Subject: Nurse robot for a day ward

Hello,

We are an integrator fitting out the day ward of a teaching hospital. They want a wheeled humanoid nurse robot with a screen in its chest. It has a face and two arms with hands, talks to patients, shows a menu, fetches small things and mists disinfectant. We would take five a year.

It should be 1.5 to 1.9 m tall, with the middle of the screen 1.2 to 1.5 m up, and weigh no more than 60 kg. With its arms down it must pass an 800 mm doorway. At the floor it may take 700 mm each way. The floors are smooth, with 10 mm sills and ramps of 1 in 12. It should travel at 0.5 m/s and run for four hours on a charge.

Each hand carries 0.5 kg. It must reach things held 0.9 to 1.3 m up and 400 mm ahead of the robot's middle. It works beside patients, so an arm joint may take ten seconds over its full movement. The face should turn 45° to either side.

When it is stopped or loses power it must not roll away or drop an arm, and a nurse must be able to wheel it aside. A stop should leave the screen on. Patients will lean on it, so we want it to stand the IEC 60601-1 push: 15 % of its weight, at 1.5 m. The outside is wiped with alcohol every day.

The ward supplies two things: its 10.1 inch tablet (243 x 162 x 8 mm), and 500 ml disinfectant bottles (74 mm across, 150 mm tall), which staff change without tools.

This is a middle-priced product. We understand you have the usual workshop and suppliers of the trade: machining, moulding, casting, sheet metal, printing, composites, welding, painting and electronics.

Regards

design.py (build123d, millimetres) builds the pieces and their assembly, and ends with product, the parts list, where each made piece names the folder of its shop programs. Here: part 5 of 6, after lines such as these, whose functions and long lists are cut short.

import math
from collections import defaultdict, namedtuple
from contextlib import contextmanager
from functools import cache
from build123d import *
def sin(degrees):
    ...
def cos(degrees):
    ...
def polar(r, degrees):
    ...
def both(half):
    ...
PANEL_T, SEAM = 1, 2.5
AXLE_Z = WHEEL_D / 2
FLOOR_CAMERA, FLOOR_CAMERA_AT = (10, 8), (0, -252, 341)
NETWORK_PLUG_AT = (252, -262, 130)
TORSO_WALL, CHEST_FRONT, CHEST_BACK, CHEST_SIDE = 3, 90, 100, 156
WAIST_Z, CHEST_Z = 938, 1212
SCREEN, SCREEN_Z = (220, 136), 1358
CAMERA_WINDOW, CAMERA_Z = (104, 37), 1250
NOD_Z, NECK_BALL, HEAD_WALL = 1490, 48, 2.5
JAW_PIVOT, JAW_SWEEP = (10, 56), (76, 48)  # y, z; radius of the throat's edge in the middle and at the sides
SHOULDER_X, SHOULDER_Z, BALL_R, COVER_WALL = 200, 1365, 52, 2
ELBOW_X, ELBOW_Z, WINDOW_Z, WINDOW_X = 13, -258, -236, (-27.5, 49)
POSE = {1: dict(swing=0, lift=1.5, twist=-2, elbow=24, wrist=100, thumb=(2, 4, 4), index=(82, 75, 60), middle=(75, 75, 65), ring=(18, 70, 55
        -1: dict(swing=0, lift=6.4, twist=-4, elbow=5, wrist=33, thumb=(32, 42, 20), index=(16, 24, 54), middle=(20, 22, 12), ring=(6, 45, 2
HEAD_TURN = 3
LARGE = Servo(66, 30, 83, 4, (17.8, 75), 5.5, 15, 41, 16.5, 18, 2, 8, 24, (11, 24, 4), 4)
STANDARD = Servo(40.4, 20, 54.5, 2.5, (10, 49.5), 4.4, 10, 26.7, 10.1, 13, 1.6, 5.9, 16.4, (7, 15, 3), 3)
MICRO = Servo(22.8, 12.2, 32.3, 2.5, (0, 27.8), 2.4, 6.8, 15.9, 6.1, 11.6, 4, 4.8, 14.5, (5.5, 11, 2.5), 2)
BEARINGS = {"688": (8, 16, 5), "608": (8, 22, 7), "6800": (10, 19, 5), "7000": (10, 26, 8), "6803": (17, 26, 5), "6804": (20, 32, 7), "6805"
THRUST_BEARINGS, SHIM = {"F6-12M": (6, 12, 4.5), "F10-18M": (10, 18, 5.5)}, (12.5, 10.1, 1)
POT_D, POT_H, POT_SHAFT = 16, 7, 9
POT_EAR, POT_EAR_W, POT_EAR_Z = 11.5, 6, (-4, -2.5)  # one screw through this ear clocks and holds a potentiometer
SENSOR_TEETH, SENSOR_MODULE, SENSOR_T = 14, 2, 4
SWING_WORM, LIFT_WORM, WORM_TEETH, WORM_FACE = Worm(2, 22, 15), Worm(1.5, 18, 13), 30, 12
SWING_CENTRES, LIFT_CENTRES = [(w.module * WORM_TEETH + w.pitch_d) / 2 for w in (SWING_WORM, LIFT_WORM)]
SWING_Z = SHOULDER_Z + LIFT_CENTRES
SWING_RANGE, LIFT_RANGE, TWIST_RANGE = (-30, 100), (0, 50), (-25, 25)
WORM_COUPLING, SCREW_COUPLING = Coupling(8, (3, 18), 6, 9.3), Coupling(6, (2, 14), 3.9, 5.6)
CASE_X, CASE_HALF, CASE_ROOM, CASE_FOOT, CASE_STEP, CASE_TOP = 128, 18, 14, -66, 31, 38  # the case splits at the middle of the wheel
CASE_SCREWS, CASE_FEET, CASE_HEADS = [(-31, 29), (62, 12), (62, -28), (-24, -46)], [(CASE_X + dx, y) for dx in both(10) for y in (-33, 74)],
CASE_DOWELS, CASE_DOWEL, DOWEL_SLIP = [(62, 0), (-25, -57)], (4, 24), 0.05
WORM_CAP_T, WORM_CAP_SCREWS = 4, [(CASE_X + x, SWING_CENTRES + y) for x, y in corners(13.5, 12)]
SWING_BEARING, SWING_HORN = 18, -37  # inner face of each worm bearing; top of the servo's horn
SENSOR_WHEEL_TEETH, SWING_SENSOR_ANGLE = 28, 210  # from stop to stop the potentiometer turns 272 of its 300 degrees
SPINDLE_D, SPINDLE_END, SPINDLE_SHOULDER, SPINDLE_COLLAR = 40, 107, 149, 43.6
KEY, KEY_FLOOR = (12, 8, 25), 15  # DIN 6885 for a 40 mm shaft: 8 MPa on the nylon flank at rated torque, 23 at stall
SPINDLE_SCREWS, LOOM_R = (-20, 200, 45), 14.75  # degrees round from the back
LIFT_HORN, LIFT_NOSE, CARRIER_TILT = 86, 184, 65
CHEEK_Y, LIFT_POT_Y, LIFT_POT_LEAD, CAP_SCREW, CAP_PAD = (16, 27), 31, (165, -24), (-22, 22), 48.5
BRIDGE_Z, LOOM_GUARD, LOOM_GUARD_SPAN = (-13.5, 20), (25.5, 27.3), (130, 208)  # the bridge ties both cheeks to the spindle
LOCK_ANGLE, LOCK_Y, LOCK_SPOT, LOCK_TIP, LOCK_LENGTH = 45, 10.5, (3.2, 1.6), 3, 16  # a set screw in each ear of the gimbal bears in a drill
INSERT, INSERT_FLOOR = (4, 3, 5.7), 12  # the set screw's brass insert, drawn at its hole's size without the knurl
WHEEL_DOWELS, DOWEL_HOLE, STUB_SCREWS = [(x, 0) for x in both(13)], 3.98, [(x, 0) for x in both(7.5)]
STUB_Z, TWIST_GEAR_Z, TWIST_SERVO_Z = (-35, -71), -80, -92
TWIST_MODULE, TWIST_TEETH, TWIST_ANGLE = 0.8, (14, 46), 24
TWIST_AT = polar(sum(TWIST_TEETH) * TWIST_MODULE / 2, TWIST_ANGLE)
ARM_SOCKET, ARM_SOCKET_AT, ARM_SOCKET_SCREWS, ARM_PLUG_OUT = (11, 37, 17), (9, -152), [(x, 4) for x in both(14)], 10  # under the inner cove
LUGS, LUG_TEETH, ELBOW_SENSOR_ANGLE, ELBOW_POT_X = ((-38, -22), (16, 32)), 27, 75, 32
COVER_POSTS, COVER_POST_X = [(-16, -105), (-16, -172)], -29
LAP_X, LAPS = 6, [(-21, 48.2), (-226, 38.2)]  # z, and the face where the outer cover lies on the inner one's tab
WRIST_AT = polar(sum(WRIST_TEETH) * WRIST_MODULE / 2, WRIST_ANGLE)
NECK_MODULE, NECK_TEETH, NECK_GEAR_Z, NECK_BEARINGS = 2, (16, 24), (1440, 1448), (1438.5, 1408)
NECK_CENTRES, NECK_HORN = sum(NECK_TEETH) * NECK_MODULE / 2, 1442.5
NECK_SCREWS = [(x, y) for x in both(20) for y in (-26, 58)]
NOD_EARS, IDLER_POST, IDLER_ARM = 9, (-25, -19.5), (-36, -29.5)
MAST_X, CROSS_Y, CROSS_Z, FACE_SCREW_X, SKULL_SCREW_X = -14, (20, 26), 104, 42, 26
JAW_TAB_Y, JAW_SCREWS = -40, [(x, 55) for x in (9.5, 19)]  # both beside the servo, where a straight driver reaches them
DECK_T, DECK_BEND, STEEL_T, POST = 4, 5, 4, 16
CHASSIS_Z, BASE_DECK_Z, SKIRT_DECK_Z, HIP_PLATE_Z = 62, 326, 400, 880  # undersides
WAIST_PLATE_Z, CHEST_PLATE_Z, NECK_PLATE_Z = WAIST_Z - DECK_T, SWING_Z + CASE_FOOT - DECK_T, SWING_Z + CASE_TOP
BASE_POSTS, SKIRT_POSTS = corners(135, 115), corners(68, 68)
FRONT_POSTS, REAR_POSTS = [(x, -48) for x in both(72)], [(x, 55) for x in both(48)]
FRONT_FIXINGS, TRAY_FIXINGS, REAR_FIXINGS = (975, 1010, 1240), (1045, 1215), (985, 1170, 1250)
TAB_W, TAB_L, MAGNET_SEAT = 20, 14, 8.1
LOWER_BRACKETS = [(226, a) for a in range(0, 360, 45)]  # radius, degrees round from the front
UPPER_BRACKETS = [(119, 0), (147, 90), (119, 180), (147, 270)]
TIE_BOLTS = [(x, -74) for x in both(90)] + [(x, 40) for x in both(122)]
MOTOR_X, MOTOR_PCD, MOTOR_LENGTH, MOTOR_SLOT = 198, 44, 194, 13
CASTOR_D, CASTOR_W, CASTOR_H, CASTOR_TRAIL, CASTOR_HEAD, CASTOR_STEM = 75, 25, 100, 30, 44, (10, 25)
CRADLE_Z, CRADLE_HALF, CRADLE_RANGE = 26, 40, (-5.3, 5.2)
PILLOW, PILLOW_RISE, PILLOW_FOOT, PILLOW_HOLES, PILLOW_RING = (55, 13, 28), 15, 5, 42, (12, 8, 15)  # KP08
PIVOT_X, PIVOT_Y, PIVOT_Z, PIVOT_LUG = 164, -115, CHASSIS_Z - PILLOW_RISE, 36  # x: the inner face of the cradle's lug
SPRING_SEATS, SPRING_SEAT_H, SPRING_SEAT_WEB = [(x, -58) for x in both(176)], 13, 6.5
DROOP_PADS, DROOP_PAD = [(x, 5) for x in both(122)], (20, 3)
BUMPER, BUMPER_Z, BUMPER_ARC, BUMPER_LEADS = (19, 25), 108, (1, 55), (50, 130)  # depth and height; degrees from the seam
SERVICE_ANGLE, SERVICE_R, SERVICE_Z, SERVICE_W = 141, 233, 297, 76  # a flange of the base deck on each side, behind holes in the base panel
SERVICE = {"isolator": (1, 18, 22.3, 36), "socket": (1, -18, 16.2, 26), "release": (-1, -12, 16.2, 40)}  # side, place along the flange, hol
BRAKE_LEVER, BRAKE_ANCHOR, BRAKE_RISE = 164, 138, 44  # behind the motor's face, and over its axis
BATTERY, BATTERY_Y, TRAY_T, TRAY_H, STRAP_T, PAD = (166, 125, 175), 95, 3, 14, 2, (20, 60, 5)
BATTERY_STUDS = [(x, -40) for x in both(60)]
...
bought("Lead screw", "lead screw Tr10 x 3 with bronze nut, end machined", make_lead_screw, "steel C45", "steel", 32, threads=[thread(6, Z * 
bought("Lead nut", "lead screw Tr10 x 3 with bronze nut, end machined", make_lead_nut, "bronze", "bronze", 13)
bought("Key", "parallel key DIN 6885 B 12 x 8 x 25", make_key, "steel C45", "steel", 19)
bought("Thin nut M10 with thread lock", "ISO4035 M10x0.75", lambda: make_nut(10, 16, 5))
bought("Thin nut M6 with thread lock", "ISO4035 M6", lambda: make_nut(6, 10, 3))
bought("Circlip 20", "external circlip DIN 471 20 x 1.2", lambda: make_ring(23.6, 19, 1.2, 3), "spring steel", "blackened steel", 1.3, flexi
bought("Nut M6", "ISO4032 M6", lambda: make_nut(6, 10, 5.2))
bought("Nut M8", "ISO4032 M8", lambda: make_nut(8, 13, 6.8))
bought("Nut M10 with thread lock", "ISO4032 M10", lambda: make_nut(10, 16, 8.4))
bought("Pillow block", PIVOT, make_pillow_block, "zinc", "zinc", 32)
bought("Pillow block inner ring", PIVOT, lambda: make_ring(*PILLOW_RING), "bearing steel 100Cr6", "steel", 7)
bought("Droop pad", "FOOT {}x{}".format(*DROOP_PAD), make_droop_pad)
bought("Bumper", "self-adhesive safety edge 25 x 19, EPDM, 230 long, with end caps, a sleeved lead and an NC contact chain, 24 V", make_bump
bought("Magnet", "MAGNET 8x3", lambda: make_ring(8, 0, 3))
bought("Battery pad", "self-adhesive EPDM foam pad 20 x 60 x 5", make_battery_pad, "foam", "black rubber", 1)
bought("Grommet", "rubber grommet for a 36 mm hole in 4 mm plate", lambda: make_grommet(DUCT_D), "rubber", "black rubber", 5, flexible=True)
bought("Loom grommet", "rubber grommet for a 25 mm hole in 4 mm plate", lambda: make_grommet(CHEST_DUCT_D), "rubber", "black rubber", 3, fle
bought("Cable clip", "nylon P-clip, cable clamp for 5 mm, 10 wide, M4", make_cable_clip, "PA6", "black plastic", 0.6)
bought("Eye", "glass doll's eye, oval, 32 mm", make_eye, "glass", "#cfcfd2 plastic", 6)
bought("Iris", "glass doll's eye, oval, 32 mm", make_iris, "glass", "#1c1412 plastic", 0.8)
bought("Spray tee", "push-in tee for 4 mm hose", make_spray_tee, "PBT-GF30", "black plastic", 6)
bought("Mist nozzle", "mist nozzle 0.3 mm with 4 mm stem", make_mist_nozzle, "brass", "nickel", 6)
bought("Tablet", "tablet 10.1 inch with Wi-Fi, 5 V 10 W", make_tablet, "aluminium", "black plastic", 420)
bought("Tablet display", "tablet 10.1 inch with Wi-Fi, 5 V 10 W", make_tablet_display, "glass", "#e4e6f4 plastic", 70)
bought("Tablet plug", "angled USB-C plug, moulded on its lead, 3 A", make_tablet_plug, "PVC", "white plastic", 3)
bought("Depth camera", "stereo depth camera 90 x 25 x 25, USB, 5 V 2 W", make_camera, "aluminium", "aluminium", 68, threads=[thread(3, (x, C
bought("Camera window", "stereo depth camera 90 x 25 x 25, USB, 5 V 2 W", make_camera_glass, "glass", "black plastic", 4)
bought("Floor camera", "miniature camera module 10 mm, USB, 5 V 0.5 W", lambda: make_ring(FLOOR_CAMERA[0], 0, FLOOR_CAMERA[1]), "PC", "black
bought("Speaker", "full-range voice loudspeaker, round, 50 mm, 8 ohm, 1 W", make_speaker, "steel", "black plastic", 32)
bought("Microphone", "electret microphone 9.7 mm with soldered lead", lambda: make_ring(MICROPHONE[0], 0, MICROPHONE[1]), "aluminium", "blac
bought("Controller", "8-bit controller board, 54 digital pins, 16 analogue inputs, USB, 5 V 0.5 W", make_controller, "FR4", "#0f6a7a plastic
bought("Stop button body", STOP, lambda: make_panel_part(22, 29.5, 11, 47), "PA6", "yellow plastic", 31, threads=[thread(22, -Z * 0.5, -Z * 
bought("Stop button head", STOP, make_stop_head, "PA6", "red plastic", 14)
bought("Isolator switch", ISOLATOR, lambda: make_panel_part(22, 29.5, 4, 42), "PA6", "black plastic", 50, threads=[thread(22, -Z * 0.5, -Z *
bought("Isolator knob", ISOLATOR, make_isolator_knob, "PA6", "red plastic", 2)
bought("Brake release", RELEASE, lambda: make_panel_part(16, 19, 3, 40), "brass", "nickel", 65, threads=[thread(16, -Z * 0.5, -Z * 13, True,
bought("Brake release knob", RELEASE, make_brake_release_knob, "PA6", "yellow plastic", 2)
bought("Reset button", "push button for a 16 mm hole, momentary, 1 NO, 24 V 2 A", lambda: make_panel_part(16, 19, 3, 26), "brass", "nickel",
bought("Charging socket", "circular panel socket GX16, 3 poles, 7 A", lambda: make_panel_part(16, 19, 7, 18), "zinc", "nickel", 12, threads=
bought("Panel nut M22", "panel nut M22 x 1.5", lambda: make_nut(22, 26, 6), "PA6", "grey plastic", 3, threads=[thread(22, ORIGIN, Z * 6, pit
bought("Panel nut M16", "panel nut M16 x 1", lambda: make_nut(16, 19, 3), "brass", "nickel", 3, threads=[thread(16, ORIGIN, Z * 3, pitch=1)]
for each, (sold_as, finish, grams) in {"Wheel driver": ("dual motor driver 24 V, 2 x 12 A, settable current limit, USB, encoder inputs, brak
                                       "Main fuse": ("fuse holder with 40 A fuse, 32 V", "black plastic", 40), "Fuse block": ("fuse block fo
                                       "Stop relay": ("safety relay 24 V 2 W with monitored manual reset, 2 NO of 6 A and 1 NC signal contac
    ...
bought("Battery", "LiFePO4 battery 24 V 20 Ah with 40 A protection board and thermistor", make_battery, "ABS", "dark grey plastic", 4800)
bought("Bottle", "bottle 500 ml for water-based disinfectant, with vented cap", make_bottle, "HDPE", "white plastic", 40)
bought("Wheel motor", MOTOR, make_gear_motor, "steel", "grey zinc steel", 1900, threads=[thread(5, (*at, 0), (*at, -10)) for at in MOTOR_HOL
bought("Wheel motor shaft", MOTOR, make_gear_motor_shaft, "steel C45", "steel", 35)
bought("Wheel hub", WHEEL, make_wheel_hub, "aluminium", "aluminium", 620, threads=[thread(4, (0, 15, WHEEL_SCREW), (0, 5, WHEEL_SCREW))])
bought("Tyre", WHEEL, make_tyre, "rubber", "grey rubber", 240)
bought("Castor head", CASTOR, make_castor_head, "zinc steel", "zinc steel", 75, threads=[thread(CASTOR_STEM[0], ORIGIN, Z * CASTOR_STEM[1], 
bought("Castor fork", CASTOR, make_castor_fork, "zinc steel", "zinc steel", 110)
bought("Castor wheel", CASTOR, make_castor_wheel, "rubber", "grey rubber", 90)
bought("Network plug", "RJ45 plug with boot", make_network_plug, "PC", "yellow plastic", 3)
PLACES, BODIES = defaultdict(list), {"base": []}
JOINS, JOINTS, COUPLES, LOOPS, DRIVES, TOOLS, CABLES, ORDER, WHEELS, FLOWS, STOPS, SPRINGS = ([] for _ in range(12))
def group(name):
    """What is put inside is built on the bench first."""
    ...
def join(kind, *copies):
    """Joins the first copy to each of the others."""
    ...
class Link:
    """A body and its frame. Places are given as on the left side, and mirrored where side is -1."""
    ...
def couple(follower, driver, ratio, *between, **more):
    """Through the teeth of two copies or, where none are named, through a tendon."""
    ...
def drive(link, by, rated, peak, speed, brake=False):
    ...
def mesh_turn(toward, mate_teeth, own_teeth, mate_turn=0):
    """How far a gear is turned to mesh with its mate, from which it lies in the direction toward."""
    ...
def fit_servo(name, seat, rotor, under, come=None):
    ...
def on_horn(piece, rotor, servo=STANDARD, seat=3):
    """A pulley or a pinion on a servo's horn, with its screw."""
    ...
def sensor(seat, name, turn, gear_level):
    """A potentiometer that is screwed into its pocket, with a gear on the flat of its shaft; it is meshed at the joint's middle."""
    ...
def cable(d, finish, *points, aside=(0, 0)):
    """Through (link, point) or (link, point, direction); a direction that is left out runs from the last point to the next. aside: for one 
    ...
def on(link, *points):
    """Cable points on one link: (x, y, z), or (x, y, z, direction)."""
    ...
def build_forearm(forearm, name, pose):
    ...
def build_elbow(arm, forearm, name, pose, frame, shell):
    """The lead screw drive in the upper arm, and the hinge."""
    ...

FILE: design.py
def build_shoulder(chest, yoke, gimbal, name, pose):
    """The swing drive in its case, and the lift worm inside the spindle. Both worms run in grease."""
    side = chest.side
    with group(f"{name} shoulder"):
        case = chest.put(chest.hand("Shoulder case"))
        join("press", case, *chest.many(dowel(*CASE_DOWEL), [stand((CASE_X - CASE_DOWEL[1] / 2, *at), X) for at in CASE_DOWELS], -X, 16))
        outer, inner = chest.bearing("6808", stand((CASE_X + CASE_ROOM, 0, 0), X), yoke, -X, 25)
        feeler, feeler_wheel = sensor(chest.at(SWING_POT), f"{name} swing sensor", -mesh_turn(SWING_SENSOR_ANGLE, SENSOR_WHEEL_TEETH, SENSOR_TEETH, -pose["swing"]), 4)
        fork_ = yoke.put(yoke.hand("Shoulder yoke"), come=X, travel=50)
        sensor_wheel = yoke.put("Sensor wheel", stand((CASE_X + WORM_FACE / 2, 0, 0), X, Z), -X, 40)
        yoke.put("Key", stand((CASE_X, 0, KEY_FLOOR), X, Z), -X, 40)
        worm = chest.at(stand((CASE_X, SWING_CENTRES, 0), Z, Y)).hinge(f"{name} swing worm", ORIGIN, Z, side * WORM_TEETH * pose["swing"])
        with group(f"{name} swing worm set"):  # the worm lies in the wheel's throat, so the two go in together
            shaft = worm.put("Swing worm")
            rings = [chest.bearing("7000", stand((CASE_X, SWING_CENTRES, s * SWING_BEARING), Z * s), worm, Z * s, 24) for s in (-1, 1)]  # face to face
            join("press", shaft, *[inner for _, inner in rings])
            worm.cross_pin(WORM_COUPLING, SWING_HORN + WORM_COUPLING.level, shaft)
            worm.put("Worm coupler", Pos(0, 0, SWING_HORN), -Z, 14)
            wheel = yoke.put("Swing wheel", stand((CASE_X, 0, 0), X, Z), -Y, 20)
        chest.step([f"@{name} swing worm set"], -X, 40)
        yoke.put("Spindle spacer", stand((CASE_X - WORM_FACE / 2, 0, 0), -X, Z), -X, 20)
        far_outer, far_inner = chest.bearing("6808", stand((SPINDLE_END, 0, 0), X), yoke, -X, 12)
        lid = chest.put(chest.hand("Shoulder lid"), come=-X, travel=30)
        chest.screws("TAPPING 3.5x16", "x", CASE_X - 5, -1, *CASE_SCREWS)
        chest.put("Shim pack", Pos(CASE_X, SWING_CENTRES, SWING_SEAT), travel=15)
        chest.put("Worm cap", Pos(CASE_X, SWING_CENTRES, CASE_STEP), travel=15)
        chest.screws("TAPPING 3.5x13", "z", CASE_STEP + WORM_CAP_T, 1, *WORM_CAP_SCREWS)
        parts = fit_servo("Swing servo", chest.at(SWING_SERVO), worm, False)
        couple(worm, yoke, side * WORM_TEETH, shaft, wheel)
        couple(feeler, yoke, -SENSOR_WHEEL_TEETH / SENSOR_TEETH, feeler_wheel, sensor_wheel)
        drive(yoke, parts, 13.5, 40, 14)
        join("press", outer, case)
        join("press", far_outer, lid)
        join("press", fork_, inner, far_inner, wheel)

        worm = yoke.at(stand((SHOULDER_X, 0, 0), X, -Z)).hinge(f"{name} lift worm", ORIGIN, Z, side * WORM_TEETH * pose["lift"])
        on_worm, width = lambda x: Pos(0, 0, x - SHOULDER_X), BEARINGS["6800"][2]
        with group(f"{name} lift worm set"):  # the thrust passes the radial bearings through their inner rings and the shims
            lift_shaft = worm.put("Lift worm")
            rings = [yoke.bearing("6800", stand(X * (LIFT_NOSE - width), X), worm, -X, 100)]
            worm.put("Shim", on_worm(LIFT_NOSE - width - SHIM[2]), -Z, 100)
            yoke.thrust_bearing("F10-18M", stand(X * (LIFT_NOSE - LIFT_STACK), X), worm, -X, 100)
        yoke.step([f"@{name} lift worm set"], X, 150)
        yoke.thrust_bearing("F10-18M", stand(X * (SPINDLE_END + LIFT_STACK), -X), worm, -X, 35)
        worm.put("Shim", on_worm(SPINDLE_END + width), -Z, 30)
        rings.append(yoke.bearing("6800", stand(X * SPINDLE_END, X), worm, -X, 30))
        worm.put("Shim", on_worm(SPINDLE_END - SHIM[2]), -Z, 25)
        worm.put("Thin nut M10 with thread lock", on_worm(SPINDLE_END - SHIM[2]) * Rot(180, 0, 0), -Z, 25)
        worm.cross_pin(WORM_COUPLING, LIFT_HORN - SHOULDER_X + WORM_COUPLING.level, lift_shaft)
        yoke.put(yoke.hand("Servo carrier"), come=-X, travel=40)
        yoke.screws("TAPPING 2.9x16", "x", SPINDLE_END - 6, -1, *[polar(15, a) for a in SPINDLE_SCREWS])
        worm.put("Worm coupler", on_worm(LIFT_HORN), -Z, 35)
        drive(gimbal, fit_servo("Lift servo", yoke.at(LIFT_SERVO), worm, False), 10.5, 31, 14)
        join("press", fork_, *[outer for outer, _ in rings])
        join("press", lift_shaft, *[inner for _, inner in rings])
        rings = [yoke.bearing("608", stand((SHOULDER_X, s * CHEEK_Y[0], -LIFT_CENTRES), Y * s), gimbal, [-Y * s * 9, -Z * 45]) for s in (-1, 1)]
        join("press", fork_, *[outer for outer, _ in rings])
    return worm, lift_shaft, [inner for _, inner in rings]


def build_arm(side):
    """Builds a shoulder and an arm on the bench, and returns their links and the step that hangs the arm in the shoulder."""
    name, pose = "left" if side > 0 else "right", POSE[side]
    either = Rot(0, 0, 90 - 90 * side)  # where the same piece serves both sides
    chest = Link("base", Pos(0, 0, SWING_Z), side)
    yoke = chest.hinge(f"{name} swing", ORIGIN, -X, pose["swing"], SWING_RANGE)
    gimbal = yoke.hinge(f"{name} lift", (SHOULDER_X, 0, -LIFT_CENTRES), -Y, pose["lift"], LIFT_RANGE)
    arm = gimbal.hinge(f"{name} twist", ORIGIN, Z, pose["twist"], TWIST_RANGE)
    forearm = arm.hinge(f"{name} elbow", (ELBOW_X, 0, ELBOW_Z), -X, pose["elbow"], (0, 90))
    worm, lift_shaft, pin_rings = build_shoulder(chest, yoke, gimbal, name, pose)
    hand, shell = build_forearm(forearm, name, pose)
    with group(f"{name} arm"):
        frame = arm.put(arm.hand("Upper arm frame"))
        rings = [arm.bearing("6805", Pos(0, 0, z), gimbal, come) for z, come in ((STUB_Z[0] - 7, Z), (STUB_Z[1], [-Z * 8, -X * 50]))]
        twist_gear = gimbal.put("Twist gear", Pos(0, 0, TWIST_GEAR_Z), [-Z, -X * 50])
        stub = gimbal.put("Gimbal", either, travel=45)
        join("press", stub, *gimbal.many("Insert M3", [stand(Y * y + LOCK_WAY * INSERT_FLOOR, LOCK_WAY) for y in both(LOCK_Y)], LOCK_WAY, 10))
        gimbal.screws("ISO4762 M4x50", "z", TWIST_GEAR_Z + 49.5, 1, *STUB_SCREWS)
        wheel = gimbal.put("Lift wheel", stand(ORIGIN, Y, Z), Z, 50)
        for x, z in WHEEL_DOWELS:
            peg = gimbal.put(dowel(4, 30), stand((x, -15, z), Y), -Y, 32)
            join("press", peg, wheel)
            join("glue", peg, stub)
        join("press", frame, *[outer for outer, _ in rings])
        join("press", stub, *[inner for _, inner in rings])
        seat = arm.at(TWIST_SERVO)
        rotor = seat.hinge(f"{name} twist pinion", ORIGIN, Z, mesh_turn(TWIST_ANGLE, *TWIST_TEETH[::-1], -pose["twist"]))
        parts = fit_servo("Twist servo", seat, rotor, True, X)
        couple(rotor, arm, TWIST_TEETH[1] / TWIST_TEETH[0], parts[1], twist_gear)
        couple(worm, gimbal, side * WORM_TEETH, lift_shaft, wheel)
        drive(arm, parts, 3.3, 10, 100)
        rocker = build_elbow(arm, forearm, name, pose, frame, shell)
        connector = arm.at(ARM_CONNECTOR)
        connector.step([connector.holds("Arm socket"), connector.holds("Arm plug")], Y, 30)
        connector.screws("TAPPING 2.2x6.5", "y", 2 - ARM_SOCKET[0] / 2, 1, *ARM_SOCKET_SCREWS)
        arm.put(arm.hand("Inner cover"), come=-X, travel=45)
        arm.screws("TAPPING 2.9x9.5", "x", COVER_POST_X - 2.5, -1, *COVER_POSTS)

    def hang():
        gimbal.step([f"@{name} arm"], [(1, 0, -3.8), (22, 0, -40), X * 40])  # up past the loom guard, and into the worm along its flank
        pin = gimbal.put("Lift pin", stand(Y * LIFT_PIN_END, Y, LOCK_WAY), -Y, 58)
        join("press", pin, stub, *pin_rings)
        gimbal.at(stand(ORIGIN, LOCK_WAY, Y)).screws(f"ISO4026 M3x{LOCK_LENGTH}", "z", LOCK_TIP + LOCK_LENGTH, 1, *[(0, y) for y in both(LOCK_Y)])
        feeler, shaft = yoke.at(LIFT_POT), gimbal.holds("Potentiometer shaft", stand(Y * LIFT_POT_Y, -Y, LOCK_WAY))
        feeler.step([feeler.holds("Potentiometer body"), shaft], [-Z * 10, Y * 5, -Z * 20])
        join("glue", shaft, pin)  # with a retaining compound that lets go when warmed
        feeler.screws("TAPPING 2.2x6.5", "z", POT_EAR_Z[0], -1, (0, POT_EAR))
        arm.put("Outer cover", either, X, 60)
        for z, face in LAPS:
            for s in (-1, 1):
                arm.screws("TAPPING 2.2x6.5", "y", s * (face + 1.5), s, (LAP_X, z))
        cap = yoke.at(Pos(SHOULDER_X, 0, -LIFT_CENTRES))
        cap.put("Shoulder cap", either, Z, 80)
        for s in (-1, 1):
            cap.screws("TAPPING 2.9x9.5", "y", s * (CAP_PAD + 2.5), s, CAP_SCREW)

    return Arm(chest, yoke, rocker, arm, forearm, hand, hang)


Arm = namedtuple("Arm", "chest yoke rocker upper forearm hand hang")


def build_head(base):
    neck = base.hinge("neck turn", Z * NOD_Z, Z, HEAD_TURN, (-60, 60))
    head = neck.hinge("neck nod", ORIGIN, X, 0, (-20, 20))
    jaw = head.hinge("jaw", (0, *JAW_PIVOT), X, 0, (0, 15)).at(Pos(0, -JAW_PIVOT[0], -JAW_PIVOT[1]))  # the controller shuts it for a nod, so that the chin clears the chest
    with group("neck"):
        housing = base.put("Neck base")
        seat = base.at(NECK_SERVO)
        rotor = seat.hinge("neck pinion", ORIGIN, Z, mesh_turn(90, *NECK_TEETH[::-1], HEAD_TURN) - 180)
        parts = fit_servo("Finger and neck servo", seat, rotor, False)
        base.put("Neck plate", Pos(0, 0, NECK_PLATE_Z))
        base.screws("ISO4762 M4x10", "z", NECK_HORN - STANDARD.top + STANDARD.ear_t, -1, *NECK_SCREWS)
        pinion = on_horn("Neck pinion", rotor, seat=2.5)
        rings = [base.bearing("6804", Pos(0, 0, z), neck, way) for z, way in ((NECK_BEARINGS[0] - 7, Z), (NECK_BEARINGS[1], -Z))]
        table = neck.put("Neck turntable", travel=45)
        neck.put("Circlip 20", Pos(0, 0, NECK_BEARINGS[1] - 1.2 - NOD_Z), -Z, 8)
        join("press", housing, *[outer for outer, _ in rings])
        join("press", table, *[inner for _, inner in rings])
        couple(rotor, neck, -NECK_TEETH[1] / NECK_TEETH[0], pinion, table)
        drive(neck, parts, 0.9, 2.7, 90)
        drive(head, fit_servo("Finger and neck servo", neck.at(NOD_SERVO), head.at(NOD_SERVO), True), 0.67, 2, 90)
        carrier = head.put("Head carrier", come=[X * 3.5, Z * 45])
        head.screws("ISO7045 M3x6", "x", NOD_EARS + STANDARD.top + 3, 1)
        join("press", head.put(hinge_pin(5, 16), stand(X * IDLER_ARM[0], X), -X, 20), carrier)
        drive(jaw, fit_servo("Jaw servo", head.at(JAW_SERVO), jaw.at(JAW_SERVO), True), 0.06, 0.18, 100)
        jaw.put("Jaw lever", come=X, travel=15)
        jaw.screws("ISO4762 M2x6", "x", MAST_X + MICRO.top + 2.5, 1, JAW_PIVOT)
        with group("face"):
            face = head.put("Face")
            for side in (-1, 1):
                socket = head.at(eye_place(side))
                eye = [socket.holds("Eye"), socket.holds("Iris")]
                socket.step(eye, Z, 20)
                join("glue", eye[0], face)
        head.step(["@face"], -Y, 130)
        head.screws("TAPPING 2.9x13", "y", CROSS_Y[1], 1, *FACE_SCREWS)
        jaw.put("Jaw", come=-Y, travel=70)
        jaw.screws("TAPPING 2.2x9.5", "y", JAW_TAB_Y + 3, 1, *JAW_SCREWS)
        head.put("Skull", come=Y, travel=130)
        head.screws("TAPPING 2.9x9.5", "y", CROSS_Y[1] + 3.5, 1, *SKULL_SCREWS)
    return neck, head


def unit(base, name, level, side=1):
    x, y = UNITS[name][1]
    base.put(name, Pos(side * x, y, level), travel=60)
    base.screws("ISO4762 M4x8", "z", level + UNIT_FOOT, 1, *unit_screws(name, side=side))

def deck(base, name, z):
    """A plate with its two magnets, its grommets and its cable clips."""
    copy = base.put(name, Pos(0, 0, z))
    thick, radius, flanges, _ = PLATES[name]
    for tab in flanges[:6:3]:
        leg = base.at(Pos(0, 0, z) * flange_places(tab, thick, radius)[0][2] * Pos(TAB_L / 2, 0, 0))
        face = leg if tab.legs[0][0] > 0 else leg.at(Pos(0, 0, thick) * Rot(180, 0, 0))
        MAGNETS.append(face.put("Magnet", Pos(0, 0, -(TAB_W ** 2 - 64) / 8 / math.hypot(*tab.at) * 0.9), -Z, 8))  # proud of the flat tab, up to the curved panel
        join("glue", MAGNETS[-1], copy)
    for duct in DUCTS.get(name, []):
        base.put("Grommet", Pos(*duct, z), travel=10)
    if name in CLIPS:
        base.many("Cable clip", [Pos(0, 0, z + thick) * clip_place(*clip) for clip in CLIPS[name]], travel=10)
        base.screws("ISO7380 M4x6", "z", z + thick + 2 * CLIP_WALL, 1, *clip_screws(name))
    return copy


MAGNETS = []


def bracket_ring(base, name, brackets, low, gap):
    for r, a in brackets:
        base.at(Rot(0, 0, a)).put(name, stand((0, -r, low + gap / 2), Y, Z), Z, 20)
    base.screws("ISO4762 M4x8", "z", low - DECK_T, -1, *bracket_screws(brackets))


def panel_part(seat, pieces, nut, thick):
    seat.step([seat.holds(piece) for piece in pieces], Z, 50)
    seat.put(nut, stand(-Z * thick, -Z), -Z, 48)


def service_seat(base, name):
    side, across, *_ = SERVICE[name]
    return base.at(Rot(0, 0, side * SERVICE_ANGLE) * stand((across, -SERVICE_R, SERVICE_Z), -Y, Z))


def castor(mount, name):
    swivel = mount.hinge(f"{name} swivel", ORIGIN, Z)
    roller = swivel.hinge(f"{name} castor", (0, *CASTOR_AXLE), X)
    parts = [mount.holds("Castor head"), swivel.holds("Castor fork"), roller.holds("Castor wheel")]
    mount.step(parts, -Z, 30)
    mount.put("Nut M10 with thread lock", Pos(0, 0, STEEL_T), travel=25)
    WHEELS.append([roller.body, parts[2]])


def build_undercarriage(base, chassis):
    pivot = Vector(0, PIVOT_Y, PIVOT_Z)
    cradle = base.hinge("suspension", pivot, X, 0, CRADLE_RANGE).at(Pos(-pivot))  # it drops only where the floor falls away
    pads = base.many("Droop pad", [stand((*at, CHASSIS_TOP), -Z) for at in DROOP_PADS], travel=10)
    join("glue", chassis, *pads)
    upper = base.many("Spring seat", [stand((*at, CHASSIS_Z), -Z) for at in SPRING_SEATS], -Z, 10)
    base.screws("ISO4762 M4x10", "z", CHASSIS_Z - SPRING_SEAT_WEB, -1, *SPRING_SEATS)
    pivots = [stand(pivot + X * s * (PIVOT_X - PILLOW_RING[2]), X * s, Z) for s in (-1, 1)]
    for place in pivots:
        base.step([base.holds("Pillow block", place), cradle.holds("Pillow block inner ring", place)], -Z, 10)
    base.screws("ISO4762 M4x8", "z", CHASSIS_Z - PILLOW_FOOT, -1, *PILLOW_SCREWS)
    with group("cradle"):
        cradle.put("Drive cradle", Pos(0, 0, CRADLE_Z))
        lower = cradle.many("Spring seat", [Pos(*at, CRADLE_TOP) for at in SPRING_SEATS], travel=10)
        cradle.screws("ISO4762 M4x10", "z", CRADLE_TOP + SPRING_SEAT_WEB, 1, *SPRING_SEATS)
        for spring, at in zip(base.many("Cradle spring", [Pos(*at, CRADLE_TOP) for at in SPRING_SEATS], travel=20), SPRING_SEATS):
            SPRINGS.append({"copy": spring, "from": [cradle.body, Vector(*at, CRADLE_TOP)], "to": [base.body, Vector(*at, CHASSIS_Z)]})
    base.step(["@cradle"], -Z, 80)
    for place in pivots:  # each bolt clamps a lug against its bearing's inner ring
        cradle.at(place).screws("ISO4762 M8x30", "z", PILLOW_RING[2] + STEEL_T, 1)
        cradle.at(place).put("Nut M8", Rot(180, 0, 0), -Z, 14)
    for side, name in ((1, "left"), (-1, "right")):
        mount = Link(cradle.body, stand((MOTOR_X, 0, AXLE_Z), X, Z), side)
        wheel = mount.hinge(f"{name} wheel", ORIGIN, Z)
        parts = [mount.holds("Wheel motor"), wheel.holds("Wheel motor shaft")]
        mount.step(parts, [-Z * 5, Y * 70])
        mount.screws("ISO4762 M5x10", "z", STEEL_T, 1, *MOTOR_HOLES)
        WHEELS.append([wheel.body, wheel.holds("Tyre")])
        wheel.step([wheel.holds("Wheel hub"), WHEELS[-1][1]], Z, 35)
        wheel.screws("ISO4026 M4x8", "y", 13, 1, (0, WHEEL_SCREW))
        drive(wheel, parts, 5, 10, 330, brake=True)
    STOPS.extend({"joint": cradle.body, "at": at, "between": pair} for at, pair in zip(CRADLE_RANGE, ([parts[0], pads[0]], [lower[0], upper[0]])))
    for name, at in zip(("right front", "right rear", "left front", "left rear"), CASTORS):
        castor(base.at(Pos(*at, CASTOR_H)), name)


def build_base(base):
    chassis = deck(base, "Chassis", CHASSIS_Z)
    base.many("Base post", [Pos(*at, CHASSIS_TOP) for at in BASE_POSTS])
    base.screws("ISO4762 M6x16", "z", CHASSIS_Z, -1, *BASE_POSTS)
    build_undercarriage(base, chassis)
    for name, side in (("Wheel driver", 1), ("Contactor", 1), ("Main fuse", 1), ("Fuse block", 1), ("Fuse block", -1), ("Stop relay", 1), ("Charge relay", 1)):
        unit(base, name, CHASSIS_TOP, side)
    base.put("Battery tray", Pos(0, BATTERY_Y, CHASSIS_TOP))
    with group("base deck"):
        deck(base, "Base deck", BASE_DECK_Z)
        unit(base, "Lidar", BASE_DECK_Z + DECK_T)
        bracket_ring(base, "Lower bracket", LOWER_BRACKETS, BASE_DECK_Z + DECK_T, LOWER_GAP)
        panel_part(service_seat(base, "isolator"), ["Isolator switch", "Isolator knob"], "Panel nut M22", DECK_T)
        panel_part(service_seat(base, "socket"), ["Charging socket"], "Panel nut M16", DECK_T)
        panel_part(service_seat(base, "release"), ["Brake release", "Brake release knob"], "Panel nut M16", DECK_T)
    base.step(["@base deck"], Z, 60)
    base.screws("ISO4762 M6x16", "z", BASE_DECK_Z + DECK_T, 1, *BASE_POSTS)


def fit_battery(base):
    """From the back, over the castors' stems, into the finished frame; it is changed the same way."""
    seat = base.at(Pos(0, BATTERY_Y, CHASSIS_TOP + TRAY_T))
    seat.put("Battery", come=[Z * 58, Y * 230])
    with group("battery strap"):
        strap = seat.put("Battery strap", Pos(0, 0, STRAP_H) * Rot(0, 0, 90))
        join("glue", seat.put("Battery pad", Pos(0, 0, BATTERY[2]) * Rot(0, 0, 90), -Z, 185), strap)
    base.step(["@battery strap"], [Z * 40, Y * 180])
    base.screws("ISO4762 M4x10", "z", CHASSIS_TOP + TRAY_T + STRAP_T, 1, *STRAP_SCREWS)


def build_skirt_frame(base):
    top = SKIRT_DECK_Z + DECK_T
    with group("skirt deck"):
        deck(base, "Skirt deck", SKIRT_DECK_Z)
        for name, side in (("Computer", 1), ("Computer converter", 1), ("USB hub", 1), ("Servo converter", 1), ("Servo converter", -1)):
            unit(base, name, top, side)
        base.many("Skirt post", [Pos(*at, top) for at in SKIRT_POSTS])
        base.screws("ISO4762 M6x16", "z", SKIRT_DECK_Z, -1, *SKIRT_POSTS)
    base.step(["@skirt deck"])
    base.screws("ISO4762 M4x8", "z", top, 1, *bracket_screws(LOWER_BRACKETS))
    bay, pump = base.at(BAY), base.at(BAY * PUMP_PLACE)
    niche = bay.put("Bottle bay")
    base.screws("ISO4762 M4x8", "z", top + UNIT_FOOT, 1, *BAY_SCREWS)
    pump.put("Pump", travel=90)
    pump.screws("TAPPING 4.2x13", "z", UNIT_FOOT, 1, *PUMP_SCREWS)
    with group("hip plate"):
        deck(base, "Hip plate", HIP_PLATE_Z)
        bracket_ring(base, "Upper bracket", UPPER_BRACKETS, HIP_PLATE_Z + DECK_T, UPPER_GAP)
    base.step(["@hip plate"])
    base.screws("ISO4762 M6x16", "z", HIP_PLATE_Z + DECK_T, 1, *SKIRT_POSTS)
    return niche


def build_torso_frame(base):
    tray = base.at(stand((0, FRONT_POSTS[0][1] + POST / 2, TRAY_FIXINGS[0]), Y, Z))
    with group("boards"):
        tray.put("Board tray")
        for x in both(BOARD_X):
            for piece, z, fixings in (("Controller", CONTROLLER_Z, CONTROLLER_HOLES), ("Servo board", BOARD_Z, BOARD_HOLES)):
                seat = tray.at(Pos(x, z - TRAY_FIXINGS[0], BOARD_LIFT))
                seat.put(piece, travel=20)
                seat.screws("TAPPING 2.9x9.5", "z", BOARD_T, 1, *fixings)
    with group("torso frame"):
        base.put("Waist plate", Pos(0, 0, WAIST_PLATE_Z))
        base.put("Grommet", Pos(*UPPER_DUCT, WAIST_PLATE_Z), travel=10)
        base.many("Front post", [Pos(*at, WAIST_Z) for at in FRONT_POSTS])
        base.screws("ISO4762 M6x16", "z", WAIST_PLATE_Z, -1, *FRONT_POSTS)
        base.step(["@boards"], Y, 30)
        base.screws("ISO4762 M4x12", "y", FRONT_POSTS[0][1] + POST / 2 + 3, 1, *[(x, z) for x, _ in FRONT_POSTS for z in TRAY_FIXINGS])
        base.many("Rear post", [Pos(*at, WAIST_Z) for at in REAR_POSTS])
        base.screws("ISO4762 M6x16", "z", WAIST_PLATE_Z, -1, *REAR_POSTS)
        base.screws("ISO4017 M6x65", "z", WAIST_Z, 1, *TIE_BOLTS)
        base.many("Nut M6", [stand((*at, WAIST_PLATE_Z), -Z) for at in TIE_BOLTS], -Z, 65)
        base.many("Nut M6", [Pos(*at, HIP_PLATE_Z + DECK_T) for at in TIE_BOLTS], -Z, 20)  # the hip plate is clamped between two nuts
    base.step(["@torso frame"], Z, 70)
    base.screws("ISO4762 M4x8", "z", WAIST_Z, 1, *bracket_screws(UPPER_BRACKETS))
    base.many("Nut M6", [stand((*at, HIP_PLATE_Z), -Z) for at in TIE_BOLTS], -Z, 12)
    with group("chest plate"):
        base.put("Chest plate", Pos(0, 0, CHEST_PLATE_Z))
        for x in both(CHEST_DUCT[0]):
            base.put("Loom grommet", Pos(x, CHEST_DUCT[1], CHEST_PLATE_Z), travel=10)
    base.step(["@chest plate"])
    base.screws("ISO7380 M6x16", "z", CHEST_PLATE_Z + DECK_T, 1, *FRONT_POSTS, *REAR_POSTS)


def close_torso(base):
    inside, outside = FRONT_POSTS[0][1] + POST / 2, REAR_POSTS[0][1] + POST / 2 + 4
    with group("abdomen front"):
        shell = base.put("Abdomen front")
        join("glue", base.put("Microphone", stand((MICROPHONE_X, *MICROPHONE_AT), -X), -X, 15), shell)
        panel_part(base.at(stand((0, -CHEST_FRONT, FRONT_STOP_Z), -Y)), ["Stop button body", "Stop button head"], "Panel nut M22", TORSO_WALL)
    base.step(["@abdomen front"], -Y, 140)
    with group("chest front"):
        base.put("Chest front")
        screen = base.at(Pos(0, TABLET_Y, SCREEN_Z))
        with group("tablet"):
            tablet = screen.holds("Tablet")
            screen.step([tablet, screen.holds("Tablet display")])
            join("press", screen.put("Tablet plug", Pos(TABLET[0] / 2, TABLET[2] / 2, 0), X, 10), tablet)
        base.step(["@tablet"], Y, 95)
        base.many("Tablet clamp", [stand((x, TABLET_Y + TABLET[2], SCREEN_Z), Y, Z) for x in both(CLAMP_X)], Y, 85)
        base.screws("TAPPING 2.9x9.5", "y", TABLET_Y + TABLET[2] + 3, 1, *CLAMP_SCREWS)
        with group("camera"):
            base.put("Camera holder", Pos(0, 0, CAMERA_Z))
            eye = base.at(Pos(0, 1 - CHEST_FRONT, CAMERA_Z))
            eye.step([eye.holds("Depth camera"), eye.holds("Camera window")], -Y, 30)
            eye.screws("ISO7045 M3x6", "y", CAMERA[2] + 3, 1, *[(x, 0) for x in both(22.5)])
        base.step(["@camera"], Y, 95)
        base.screws("TAPPING 2.9x9.5", "y", CAMERA_FLANGE + 3, 1, *CAMERA_SCREWS)
    base.step(["@chest front"], -Y, 120)
    base.screws("TAPPING 3.5x25", "y", inside, 1, *[(x, z) for x, _ in FRONT_POSTS for z in FRONT_FIXINGS])
    with group("chest back"):
        shell = base.put("Chest back")
        panel_part(base.at(stand((0, CHEST_BACK, STOP_Z), Y)), ["Stop button body", "Stop button head"], "Panel nut M22", TORSO_WALL)
        panel_part(base.at(stand((RESET_X, CHEST_BACK, STOP_Z), Y)), ["Reset button"], "Panel nut M16", TORSO_WALL)
        join("glue", base.put("Speaker", stand((SPEAKER_AT[0], CHEST_BACK - TORSO_WALL, SPEAKER_AT[1]), -Y), -Y, 100), shell)
    base.step(["@chest back"], Y, 120)
    base.put("Abdomen back", come=Y, travel=140)
    base.screws("ISO4762 M4x16", "y", outside, 1, *[(x, z) for x, _ in REAR_POSTS for z in REAR_FIXINGS])
    base.screws("TAPPING 3.5x13", "y", 4, 1, *CHEST_SCREWS)


def close_panels(niche):
    for side in (1, -1):
        base = Link("base", side=side)
        with group(base.hand("base panel")):
            panel = base.put(base.hand("Base panel"))
            join("weld", Link().put("Base rim", Pos(0, 0, BASE_PANEL_TOP) * Rot(0, 0, 90 - side * 90 - RIM_ARC / 2), Z, 12), panel)  # stitch welds, from inside
            base.put("Wheel guard", Rot(0, 0, 90 - 90 * side), X, 20)
            for place in GUARD_FIXINGS:
                base.at(on_panel(*place)).screws("TAPPING 2.9x9.5", "z", -PANEL_T, -1)
            for middle in (sum(BUMPER_ARC) / 2, 180 - sum(BUMPER_ARC) / 2):
                edge = Link().at(Rot(0, 0, side * middle - 90))
                join("glue", edge.put("Bumper", Pos(0, 0, BUMPER_Z) * Rot(0, 0, (BUMPER_ARC[0] - BUMPER_ARC[1]) / 2), X, 20), panel)
        base.step(["@" + base.hand("base panel")], X, 260)
        skirt = base.put(base.hand("Skirt panel"), come=X, travel=60)
        for place in BASE_SCREWS + SKIRT_SCREWS:
            base.at(on_panel(*place)).screws("ISO7380 M4x6", "z", 0, 1)
        magnets = MAGNETS[side < 0::2]
        join("magnet", panel, *magnets[:2])
        join("magnet", skirt, *magnets[2:])
    base = Link()
    bottle = base.at(BAY).put("Bottle", Pos(0, -BOTTLE_R, SKIRT_DECK_Z + DECK_T + UNIT_FOOT), [Z * BOTTLE_CUP, -Y * 130])  # through its window, as for each refill
    join("rests", bottle, niche)
    holder = base.put("Floor camera holder", come=-Y, travel=30)
    base.screws("ISO7380 M4x8", "y", -LOWER_BRACKETS[0][0] - 3, -1, (0, BASE_DECK_Z + DECK_T + LOWER_GAP / 2 + WEB_SCREW))
    join("glue", base.put("Floor camera", Pos(*FLOOR_CAMERA_AT) * Pos(0, 0, -4), travel=12), holder)


def build():
    base = Link()
    build_base(base)
    niche = build_skirt_frame(base)
    build_torso_frame(base)
    arms = [build_arm(1), build_arm(-1)]
    for arm in arms:
        arm.chest.step(["@" + ("left" if arm.chest.side > 0 else "right") + " shoulder"], Z, 60)
        arm.chest.screws("TAPPING 3.5x16", "z", CASE_FOOT - DECK_T, -1, *CASE_FEET)
    neck, head = build_head(base)
    base.step(["@neck"], Z, 60)
    for arm in arms:
        arm.chest.screws("TAPPING 3.5x13", "z", CASE_TOP + DECK_T, 1, *CASE_HEADS)
    fit_battery(base)
    close_panels(niche)
    for arm in arms:
        arm.hang()
    close_torso(base)
    wire(base, arms, neck, head)


def copies(piece):
    return [place * MAKERS[piece]() for place in PLACES[piece]]



CORE_D, HOSE_D, LANE = 1.1, 4, 2.45  # servo cores are 0.35 mm2 with thin ETFE walls, good for 7 A
# Across and out from the middle of an arm's loom
LANES = {"twist": (-6.9, 1), "elbow": (-4.45, 1), "sensor": (-4.45, -1), "little": (-2, -1), "ring": (-2, 1), "middle": (0.45, -1), "index": (0.45, 1), "thumb": (2.9, -1), "wrist": (2.9, 1), "hose": (6.2, 0)}


def lead(*points):
    """Three twisted cores: plus, minus and signal."""
    for k, colour in enumerate(("red", "black", "white")):
        cable(CORE_D, f"{colour} plastic", *points, aside=polar(0.6 * CORE_D, 120 * k))


def lane(name, link, at, way, across=Y, shift=0):
    """Where one lead of a loom passes a station of its way."""
    (a, b), way, across = LANES[name], Vector(way).normalized(), Vector(across).normalized()
    return link, Vector(at) + across * (a + shift) + way.cross(across) * b * LANE / 2, way


def into(seat, servo):
    """The end of a lead, in the nose of the servo at that frame."""
    return [(seat, servo_lead(servo), -Y)]


def on_board(side, x, y, height):
    """A point on the servo board of that side, for a frame that is mirrored with the side."""
    return Vector(BOARD_X - side * x, FRONT_POSTS[0][1] + POST / 2 + BOARD_LIFT + BOARD_T + height, BOARD_Z + y)


def analogue_input(k):
    """One of three plugs on the controller's analogue header, measured from the servo board above it."""
    return -24.1, CONTROLLER_Z + 12 * k + 8 - BOARD_Z, 8.4


def header(side, name):
    """The start of a lead: out of its header on the servo board, and up."""
    column, row = divmod(list(CHANNELS).index(RIGHT_CHANNELS.get(name, name)), 2)
    at, torso = on_board(side, HEADERS[column], HEADER_ROWS[row], 8), Link(side=side)
    return on(torso, (*at, Y), (*(at + Y * (12 + 4 * (1 - row)) + Z * 14), Z), (at.X, at.Y + 12 + 4 * (1 - row), BOARD_Z + 62, Z))


def spindle_loom(arm, name):
    """Through the servo carrier and the spindle."""
    return [lane(name, arm.yoke, at, way) for at, way in (((91.5, 0, -23), (0.2, 0, 1)), ((102, 0, -14.2), X), ((SPINDLE_SHOULDER + 9, 0, -14.2), X))]


def shoulder_loom(arm, name):
    """From the chest to the upper arm. It slides in the grommet and over the guard: a hanging loop gives the swing its 36 mm, and a wave in the arm gives the lift its 25."""
    chest, yoke, _, upper, *_ = arm
    x = -LOOM_GUARD[1] - LANE - 0.1
    loop = [(chest, (80, 8, CASE_FOOT - 58), X), (chest, (98, 4, CASE_FOOT - 100), -Z), (chest, (115, -8, CASE_FOOT - 122), X), (chest, (130, -24, CASE_FOOT - 95), Z)]
    rise = [(chest, (*CHEST_DUCT, CASE_FOOT - 14), Z), (chest, (*CHEST_DUCT, CASE_FOOT + 4), Z), (yoke, (90, -10, -42), (-0.15, 0.6, 1), (0, 1, -0.6))]
    wave = [(yoke, (SHOULDER_X + x, 0, -LIFT_CENTRES), -Z), *[(upper, at, -Z) for at in ((x, 0, -40), (-28, -2, -58), (-21, 24, -90), (-26, -1, -122))]]
    return [lane(name, *station) for station in loop + rise] + spindle_loom(arm, name) + [lane(name, *station) for station in wave]


def plugged(arm, name):
    """Lays a lead from its header to the arm's socket, and returns the start of the servo's own lead, in the plug."""
    at, upper = ARM_CONNECTOR.position, arm.upper
    lead(*header(upper.side, name), *shoulder_loom(arm, name), lane(name, upper, at, -Z))
    return [lane(name, upper, at - Z * (ARM_SOCKET[2] + ARM_PLUG_OUT), -Z)]


def elbow_loom(arm, name):
    """Down the duct behind the elbow, with a bight for its bend, into the top of the forearm."""
    shift = -2 if name == "hose" else -1.7
    return [lane(name, arm.upper, (-8, 14, -204), (1, 0.1, -0.6), Y, -3.5 if name == "hose" else 0)] + \
           [lane(name, link, at, way, Y, shift) for link, at, way in ((arm.upper, (*ELBOW_DUCT, -222), -Z), (arm.upper, (*ELBOW_DUCT, -246), -Z))] + \
           [lane(name, arm.forearm, at, way, Y, shift) for at, way in (((-4, 18, -8), (0, -0.25, -1)), ((-4, 8, -36), (0, -0.15, -1)))]

def wire_arm(arm):
    chest, yoke, _, upper, forearm, hand, _ = arm
    side, torso = chest.side, Link(side=chest.side)
    swing, lift, twist, elbow = chest.at(SWING_SERVO), yoke.at(LIFT_SERVO), upper.at(TWIST_SERVO), arm.rocker.at(ELBOW_SERVO)
    lead(*header(side, "swing"), *on(torso, (75, 10, 1275), (CASE_X - 10, 72, 1288)), *into(swing, LARGE))
    lead(*header(side, "lift"), *on(chest, (40, -14, CASE_FOOT - 2, Z), (36, -44, -26, Z)), *on(lift, (0, 36, -34, -Y)), *into(lift, LARGE))
    lead(*plugged(arm, "twist"), *on(upper, (-22, 1, -188, -X), (-28.5, 0, -176, Z), (-27, 17, -140), (-15, 27, -120), (0, 34, -114, X), (TWIST_AT[0] - 7, 31, -114.7, X)), *into(twist, STANDARD))
    lead(*plugged(arm, "elbow"), *on(upper, (-20, 4, -185, -X), (-25.5, 3, -176, Z), (-24, -20, -148), (-15, -31, -135), (2, -37, -133, X)), *into(elbow, STANDARD))
    ends = {"little": [(-16, -8, -58), (-27, -18.2, -74, -Z)], "thumb": [(4, -7, -58), (17, -18.2, -74, -Z)], "middle": [(-5, -12, -60), (-5, -31, -92, -Z), (-5, -31, -121, -Z), (-5, -24, -128, Y)],
            "ring": [(-11, -13, -60), (-12, -28, -88, -Z), (-10, -28, -122, -Z)], "index": [(1, -12, -60), (10, -28, -88, -Z), (15, -28, -122, -Z)]}
    for finger, points in ends.items():
        lead(*plugged(arm, finger), *elbow_loom(arm, finger), *on(forearm, *points), *into(forearm.at(finger_servo(finger)), STANDARD))
    lead(*plugged(arm, "wrist"), *elbow_loom(arm, "wrist"), *on(forearm, (0, 20, -56), (6, 34, -88, -Z), (WRIST_AT[0], 28, -188, -Z)), *into(forearm.at(WRIST_SERVO), STANDARD))

    # Each potentiometer goes back to its own servo; from the two shoulder servos a screened wire takes the wiper on to the controller
    taps = ([*into(swing, LARGE), *on(torso, (CASE_X - 10, 76, 1286), (75, 12, 1271))], [*into(lift, LARGE), *on(lift, (3, 36, -34, Y)), *on(chest, (33, -44, -26, -Z), (37, -14, CASE_FOOT - 2, -Z))])
    for k, ((seat, nose, _), *points) in enumerate(taps, 1):
        end = on_board(side, *analogue_input(k))
        cable(1.6, "grey plastic", (seat, Vector(nose) + X * 2.4, Y), *points, *on(torso, (end.X, end.Y + 32 - 3 * k, BOARD_Z + 40, -Z), (end.X, end.Y + 32 - 3 * k, end.Z + 25, -Z), (*end, -Y)))
    y, z = SWING_SENSOR
    lead(*on(chest, (CASE_X + CASE_HALF + 1.3, y - POT_D / 2, z, -Y), (CASE_X + CASE_HALF + 1.3, -56, z, -Y), (CASE_X + 12, -66, z - 12, -Z), (CASE_X - 12, -58, CASE_FOOT + 14), (CHEST_DUCT[0] + 6, CHEST_DUCT[1], CASE_FOOT - 2, -Z),
             (CHEST_DUCT[0] + 8, -20, CASE_FOOT - 30, Y), (CASE_X - 15, 30, CASE_FOOT - 30, X)))
    x, z = LIFT_POT_LEAD
    lead(*on(yoke, (SHOULDER_X, LIFT_POT_Y + POT_H, -LIFT_CENTRES, Y), (SHOULDER_X - 8, 44, -29, -X), (x, CHEEK_Y[1] + 2, z, -Y), (x, 7, z, -Y)), *[(link, at, -way) for link, at, way in spindle_loom(arm, "sensor")[::-1]],
         *on(yoke, (80, -13, -34, -X), (56, -20, -26)), *on(lift, (-15, -10, -20, X)))
    lead(*on(upper, (ELBOW_POT_X - POT_H, *ELBOW_SENSOR, -X), (17, *ELBOW_SENSOR, -X), (8, 11.5, -213), (1, 7, -205), (-11, 6, -198), (-23, -6, -176, Z), (-22.5, -7, -148, Z)), *on(elbow, (-10, -8, -20, X)))


def duct(upper, degrees, way, r=11.5):
    """A cable's way up (1) or down (-1) through the two grommets of a gap, so many degrees round in the hole."""
    (x, y), levels = (UPPER_DUCT, (HIP_PLATE_Z - 12, WAIST_Z + 12)) if upper else (LOWER_DUCT, (BASE_DECK_Z - 12, SKIRT_DECK_Z + 16))
    return [(x + r * cos(degrees), y + r * sin(degrees), z, Z * way) for z in levels[::way]]


def data_duct(degrees, way):
    """Likewise through the skirt deck alone."""
    x, y = polar(8, degrees)
    return [(DATA_DUCT[0] + x, DATA_DUCT[1] + y, z, Z * way) for z in (SKIRT_DECK_Z - 4, SKIRT_DECK_Z + 8)[::way]]


def clipped(name, level, number, way=1):
    """Through one of a plate's P-clips."""
    clip = clip_place(*CLIPS[name][number])
    return [(*(clip * Pos(0, y, level + CLIP_CABLE / 2 + CLIP_WALL)).position, clip.y_axis.direction * way) for y in both(6 * way)]


def on_unit(name, x, y, z, way, side=1):
    """A terminal of a unit on the chassis, from the middle of its top."""
    (_, _, height), (u, v) = UNITS[name]
    return (side * u + x, v + y, CHASSIS_TOP + height + z, way)


def wire_base(base):
    run = lambda d, finish, *points: cable(d, finish, *on(base, *points))
    top, deck_top, gap_floor, cradle = CHASSIS_TOP + TRAY_T + BATTERY[2], SKIRT_DECK_Z + DECK_T, BASE_DECK_Z + DECK_T, Link("suspension")
    stud = lambda name, s, way, side=1: on_unit(name, side * s * UNITS[name][0][0] / 4, 0, 9, Z * way, side)
    switched, steady = [lambda x, way=1, side=side: on_unit("Fuse block", x, 22, 0, Z * way, side) for side in (1, -1)]
    behind = lambda name, depth, way, y=0: (*service_seat(base, name).point((0, y, -depth)), service_seat(base, name).way(-Z * way))
    driver = lambda x, y, way: on_unit("Wheel driver", x, y, 0, Z * way)
    plus, minus = [(x, BATTERY_Y + y, top + 4, Z) for x, y in BATTERY_STUDS]
    red, black, orange = "red plastic", "black plastic", "#e06a10 plastic"
    run(5, red, plus, (-85, 15, top + 28), (-125, -60, 170), stud("Main fuse", -1, -1))
    run(5, red, stud("Main fuse", 1, 1), (-70, -45, 225), (40, -5, 296), (82, 90, 302, Y), behind("isolator", 42, -1, 4))
    run(5, red, behind("isolator", 42, 1, -4), (97, 115, 280), (112, 20, 235), (108, -45, 185), stud("Contactor", 1, -1))
    run(5, red, stud("Contactor", 1, 1), (70, -82, 185, -X), (-15, -116, 160), stud("Fuse block", -1, -1, -1))
    run(5, red, stud("Contactor", -1, 1), (60, -98, 160), stud("Fuse block", -1, -1))
    run(5, black, minus, (75, 12, top + 26), (86, -105, 200), stud("Fuse block", 1, -1))
    run(5, black, stud("Fuse block", 1, 1), (50, -140, 150, -X), (-50, -140, 150, -X), stud("Fuse block", 1, -1, -1))
    run(5, black, switched(-30), (27, -90, 126, Y), driver(22.5, -8, -1))
    relay, charger = lambda y, way, x=0: on_unit("Stop relay", x, y, 0, Z * way), lambda x, y, way: on_unit("Charge relay", x, y, 0, Z * way)
    run(3, black, steady(30), (0, -112, 195, X), (120, -102, 205), relay(-30, -1))
    run(2.5, black, relay(-6, 1), (125, -80, 188, -X), on_unit("Contactor", 0, -14, 0, -Z))
    run(4, black, behind("socket", 18, 1), (142, 143, 275, -Z), (112, 135, 215), (100, 40, 200, -Y), (0, 14, 196, -X), (-120, 30, 180), charger(8, 7, -1))
    run(3, red, charger(8, -7, 1), (-140, 0, 168, -Y), stud("Main fuse", 1, -1))
    run(3, black, charger(-8, -7, 1), (-165, 0, 170, -Y), (-108, -96, 160), stud("Fuse block", 1, -1, -1))
    run(2.5, black, charger(-8, 7, 1), (-130, -10, 195), (0, -25, 205, X), (130, -45, 205), relay(6, -1))
    run(3, black, driver(31.5, 8, 1), (60, -44, 170), (140, -42, 192, X), relay(34, -1))
    run(2.5, black, behind("release", 40, 1), (-100, 110, 305), (-90, -20, 295), (120, -60, 225), relay(12, -1))
    for s in (-1, 1):
        # The motor's and the brake's leads have a bight for the cradle's travel
        cable(5, black, *on(base, driver(s * 13.5, 15, 1), (s * 13, -26, 165, Y)), *on(cradle, (s * 13, 0, AXLE_Z + 19, -Z)))
        cable(3, black, *on(base, relay(24 - 4 * s, 1), (120, -26 - 5 * s, 198, -X), (s * 26 + 18, -12, 182 - 4 * s, -X)), *on(cradle, (s * 26, 0, AXLE_Z + 23, -Z)))
        anchor, lever = [(s * (MOTOR_X - z + 1.5), 0, AXLE_Z + BRAKE_RISE, -X * s) for z in (BRAKE_ANCHOR, BRAKE_LEVER)]
        sweep = [(-95, 30, 240), (0, 2, 232, X), (80, 0, 224)] if s > 0 else [(-112, 40, 235)]
        cable(5, "grey plastic", *on(base, behind("release", 40, 1, 3.8 * s), (-104, 105, 282 + 5 * s), *sweep, (s * 112, 0, 184, -Z)), *on(cradle, anchor))  # a Bowden cable frees the brake
        cable(1.5, "steel", *on(cradle, anchor, lever))
        for k, degrees in enumerate(BUMPER_LEADS):
            edge = Link(side=s).at(on_panel(degrees, BUMPER_Z + BUMPER[1] / 2))
            across = [(-150, -55, 235), (0, -66 - 4 * k, 245, X)] if s < 0 else []
            cable(2.5, black, *on(edge, (0, 0, 0, -Z)), *on(base, (s * 168, 132 if k else -132, 165, Z), (s * 168, 60 if k else -105, 215), *across, relay(10 * k - 12, -1, 7 * s)))
        run(5, orange, switched(s * 7), (58 + s * 7, -128, 220), *duct(False, 90 - 60 * s, 1, 9), (s * 60 + 30, -125, 470), (s * 160, -85, deck_top + 14, Y))
    run(4, orange, steady(10), (-10, -142, 225), *duct(False, 300, 1), (90, -110, 480), (95, 60, 470, Y), (92, 135, 430), (62, 150, deck_top + 12, -X))
    run(4, black, (15, 122, deck_top + 10, -Y), (0, 56, deck_top + 14, -Y))
    run(4, black, (50, 122, deck_top + 10, -Y), (85, 108, deck_top + 10, X), (120, 92.5, deck_top + 12, -Y))
    run(4, black, (120, 47.5, deck_top + 12, -Y), (58.5, 25, deck_top + 19, -X))
    port = lambda k, way: (20 * k, -56, deck_top + 19, Y * way)
    run(4, black, driver(-4.5, -20, 1), (15, -125, 215), *duct(False, 210, 1), (30, -110, 450), port(1, 1))
    (size, _, _), (x, y) = UNITS["Lidar"]
    run(3, black, (x, y + size / 2, BASE_DECK_Z + 12, Y), (-35, -108, 345, X), *data_duct(90, 1), (-35, -95, 440), port(-2, 1))
    x, y, z = FLOOR_CAMERA_AT
    run(2, "#b4b8be plastic", (x, y, z + 4, Z), (-14, y + 4, z + 24), (-30, -228, 375, Y), (-25, -200, 377, Y), *data_duct(270, 1), (-20, -100, 445), port(-1, 1))
    plug = base.at(stand(NETWORK_PLUG_AT, -Y, Z))
    plug.put("Network plug")  # a service lead, too short to reach the floor or a wheel
    cable(CLIP_CABLE, "#e0b010 plastic", *on(base, port(0, -1), (2, -100, 445), *data_duct(0, -1), (-6, -152, 348), *clipped("Base deck", gap_floor, 0, -1), (36, -212, 346), (46, -236, 359), (72, -249, 355), (117, -258, 336), (155, -262, 310),
                                             (203, -262, 263), (238, -262, 205)), *on(plug, (0, 14, 4.5, -Y)))
    # The battery's data lead; its spare length hangs out of the gap
    run(CLIP_CABLE, black, (-55, BATTERY_Y + 30, top, Z), (*BATTERY_DUCT, gap_floor + 2, Z), (-100, 98, 358, -X), *clipped("Base deck", gap_floor, 1), (-214, 119, 349), (-233, 111, 312), (-256, 72, 287), (-277, 60, 256, -Z),
        (-258, 82, 236, (0.5, 1, 0)), (-225, 124, 280), (-199, 141, 351), (-150, 95, 385), (-90, -80, 380), (-36, -128, 380, X), *data_duct(180, 1), (8, -112, 465), (38, -90, 436), port(2, 1))
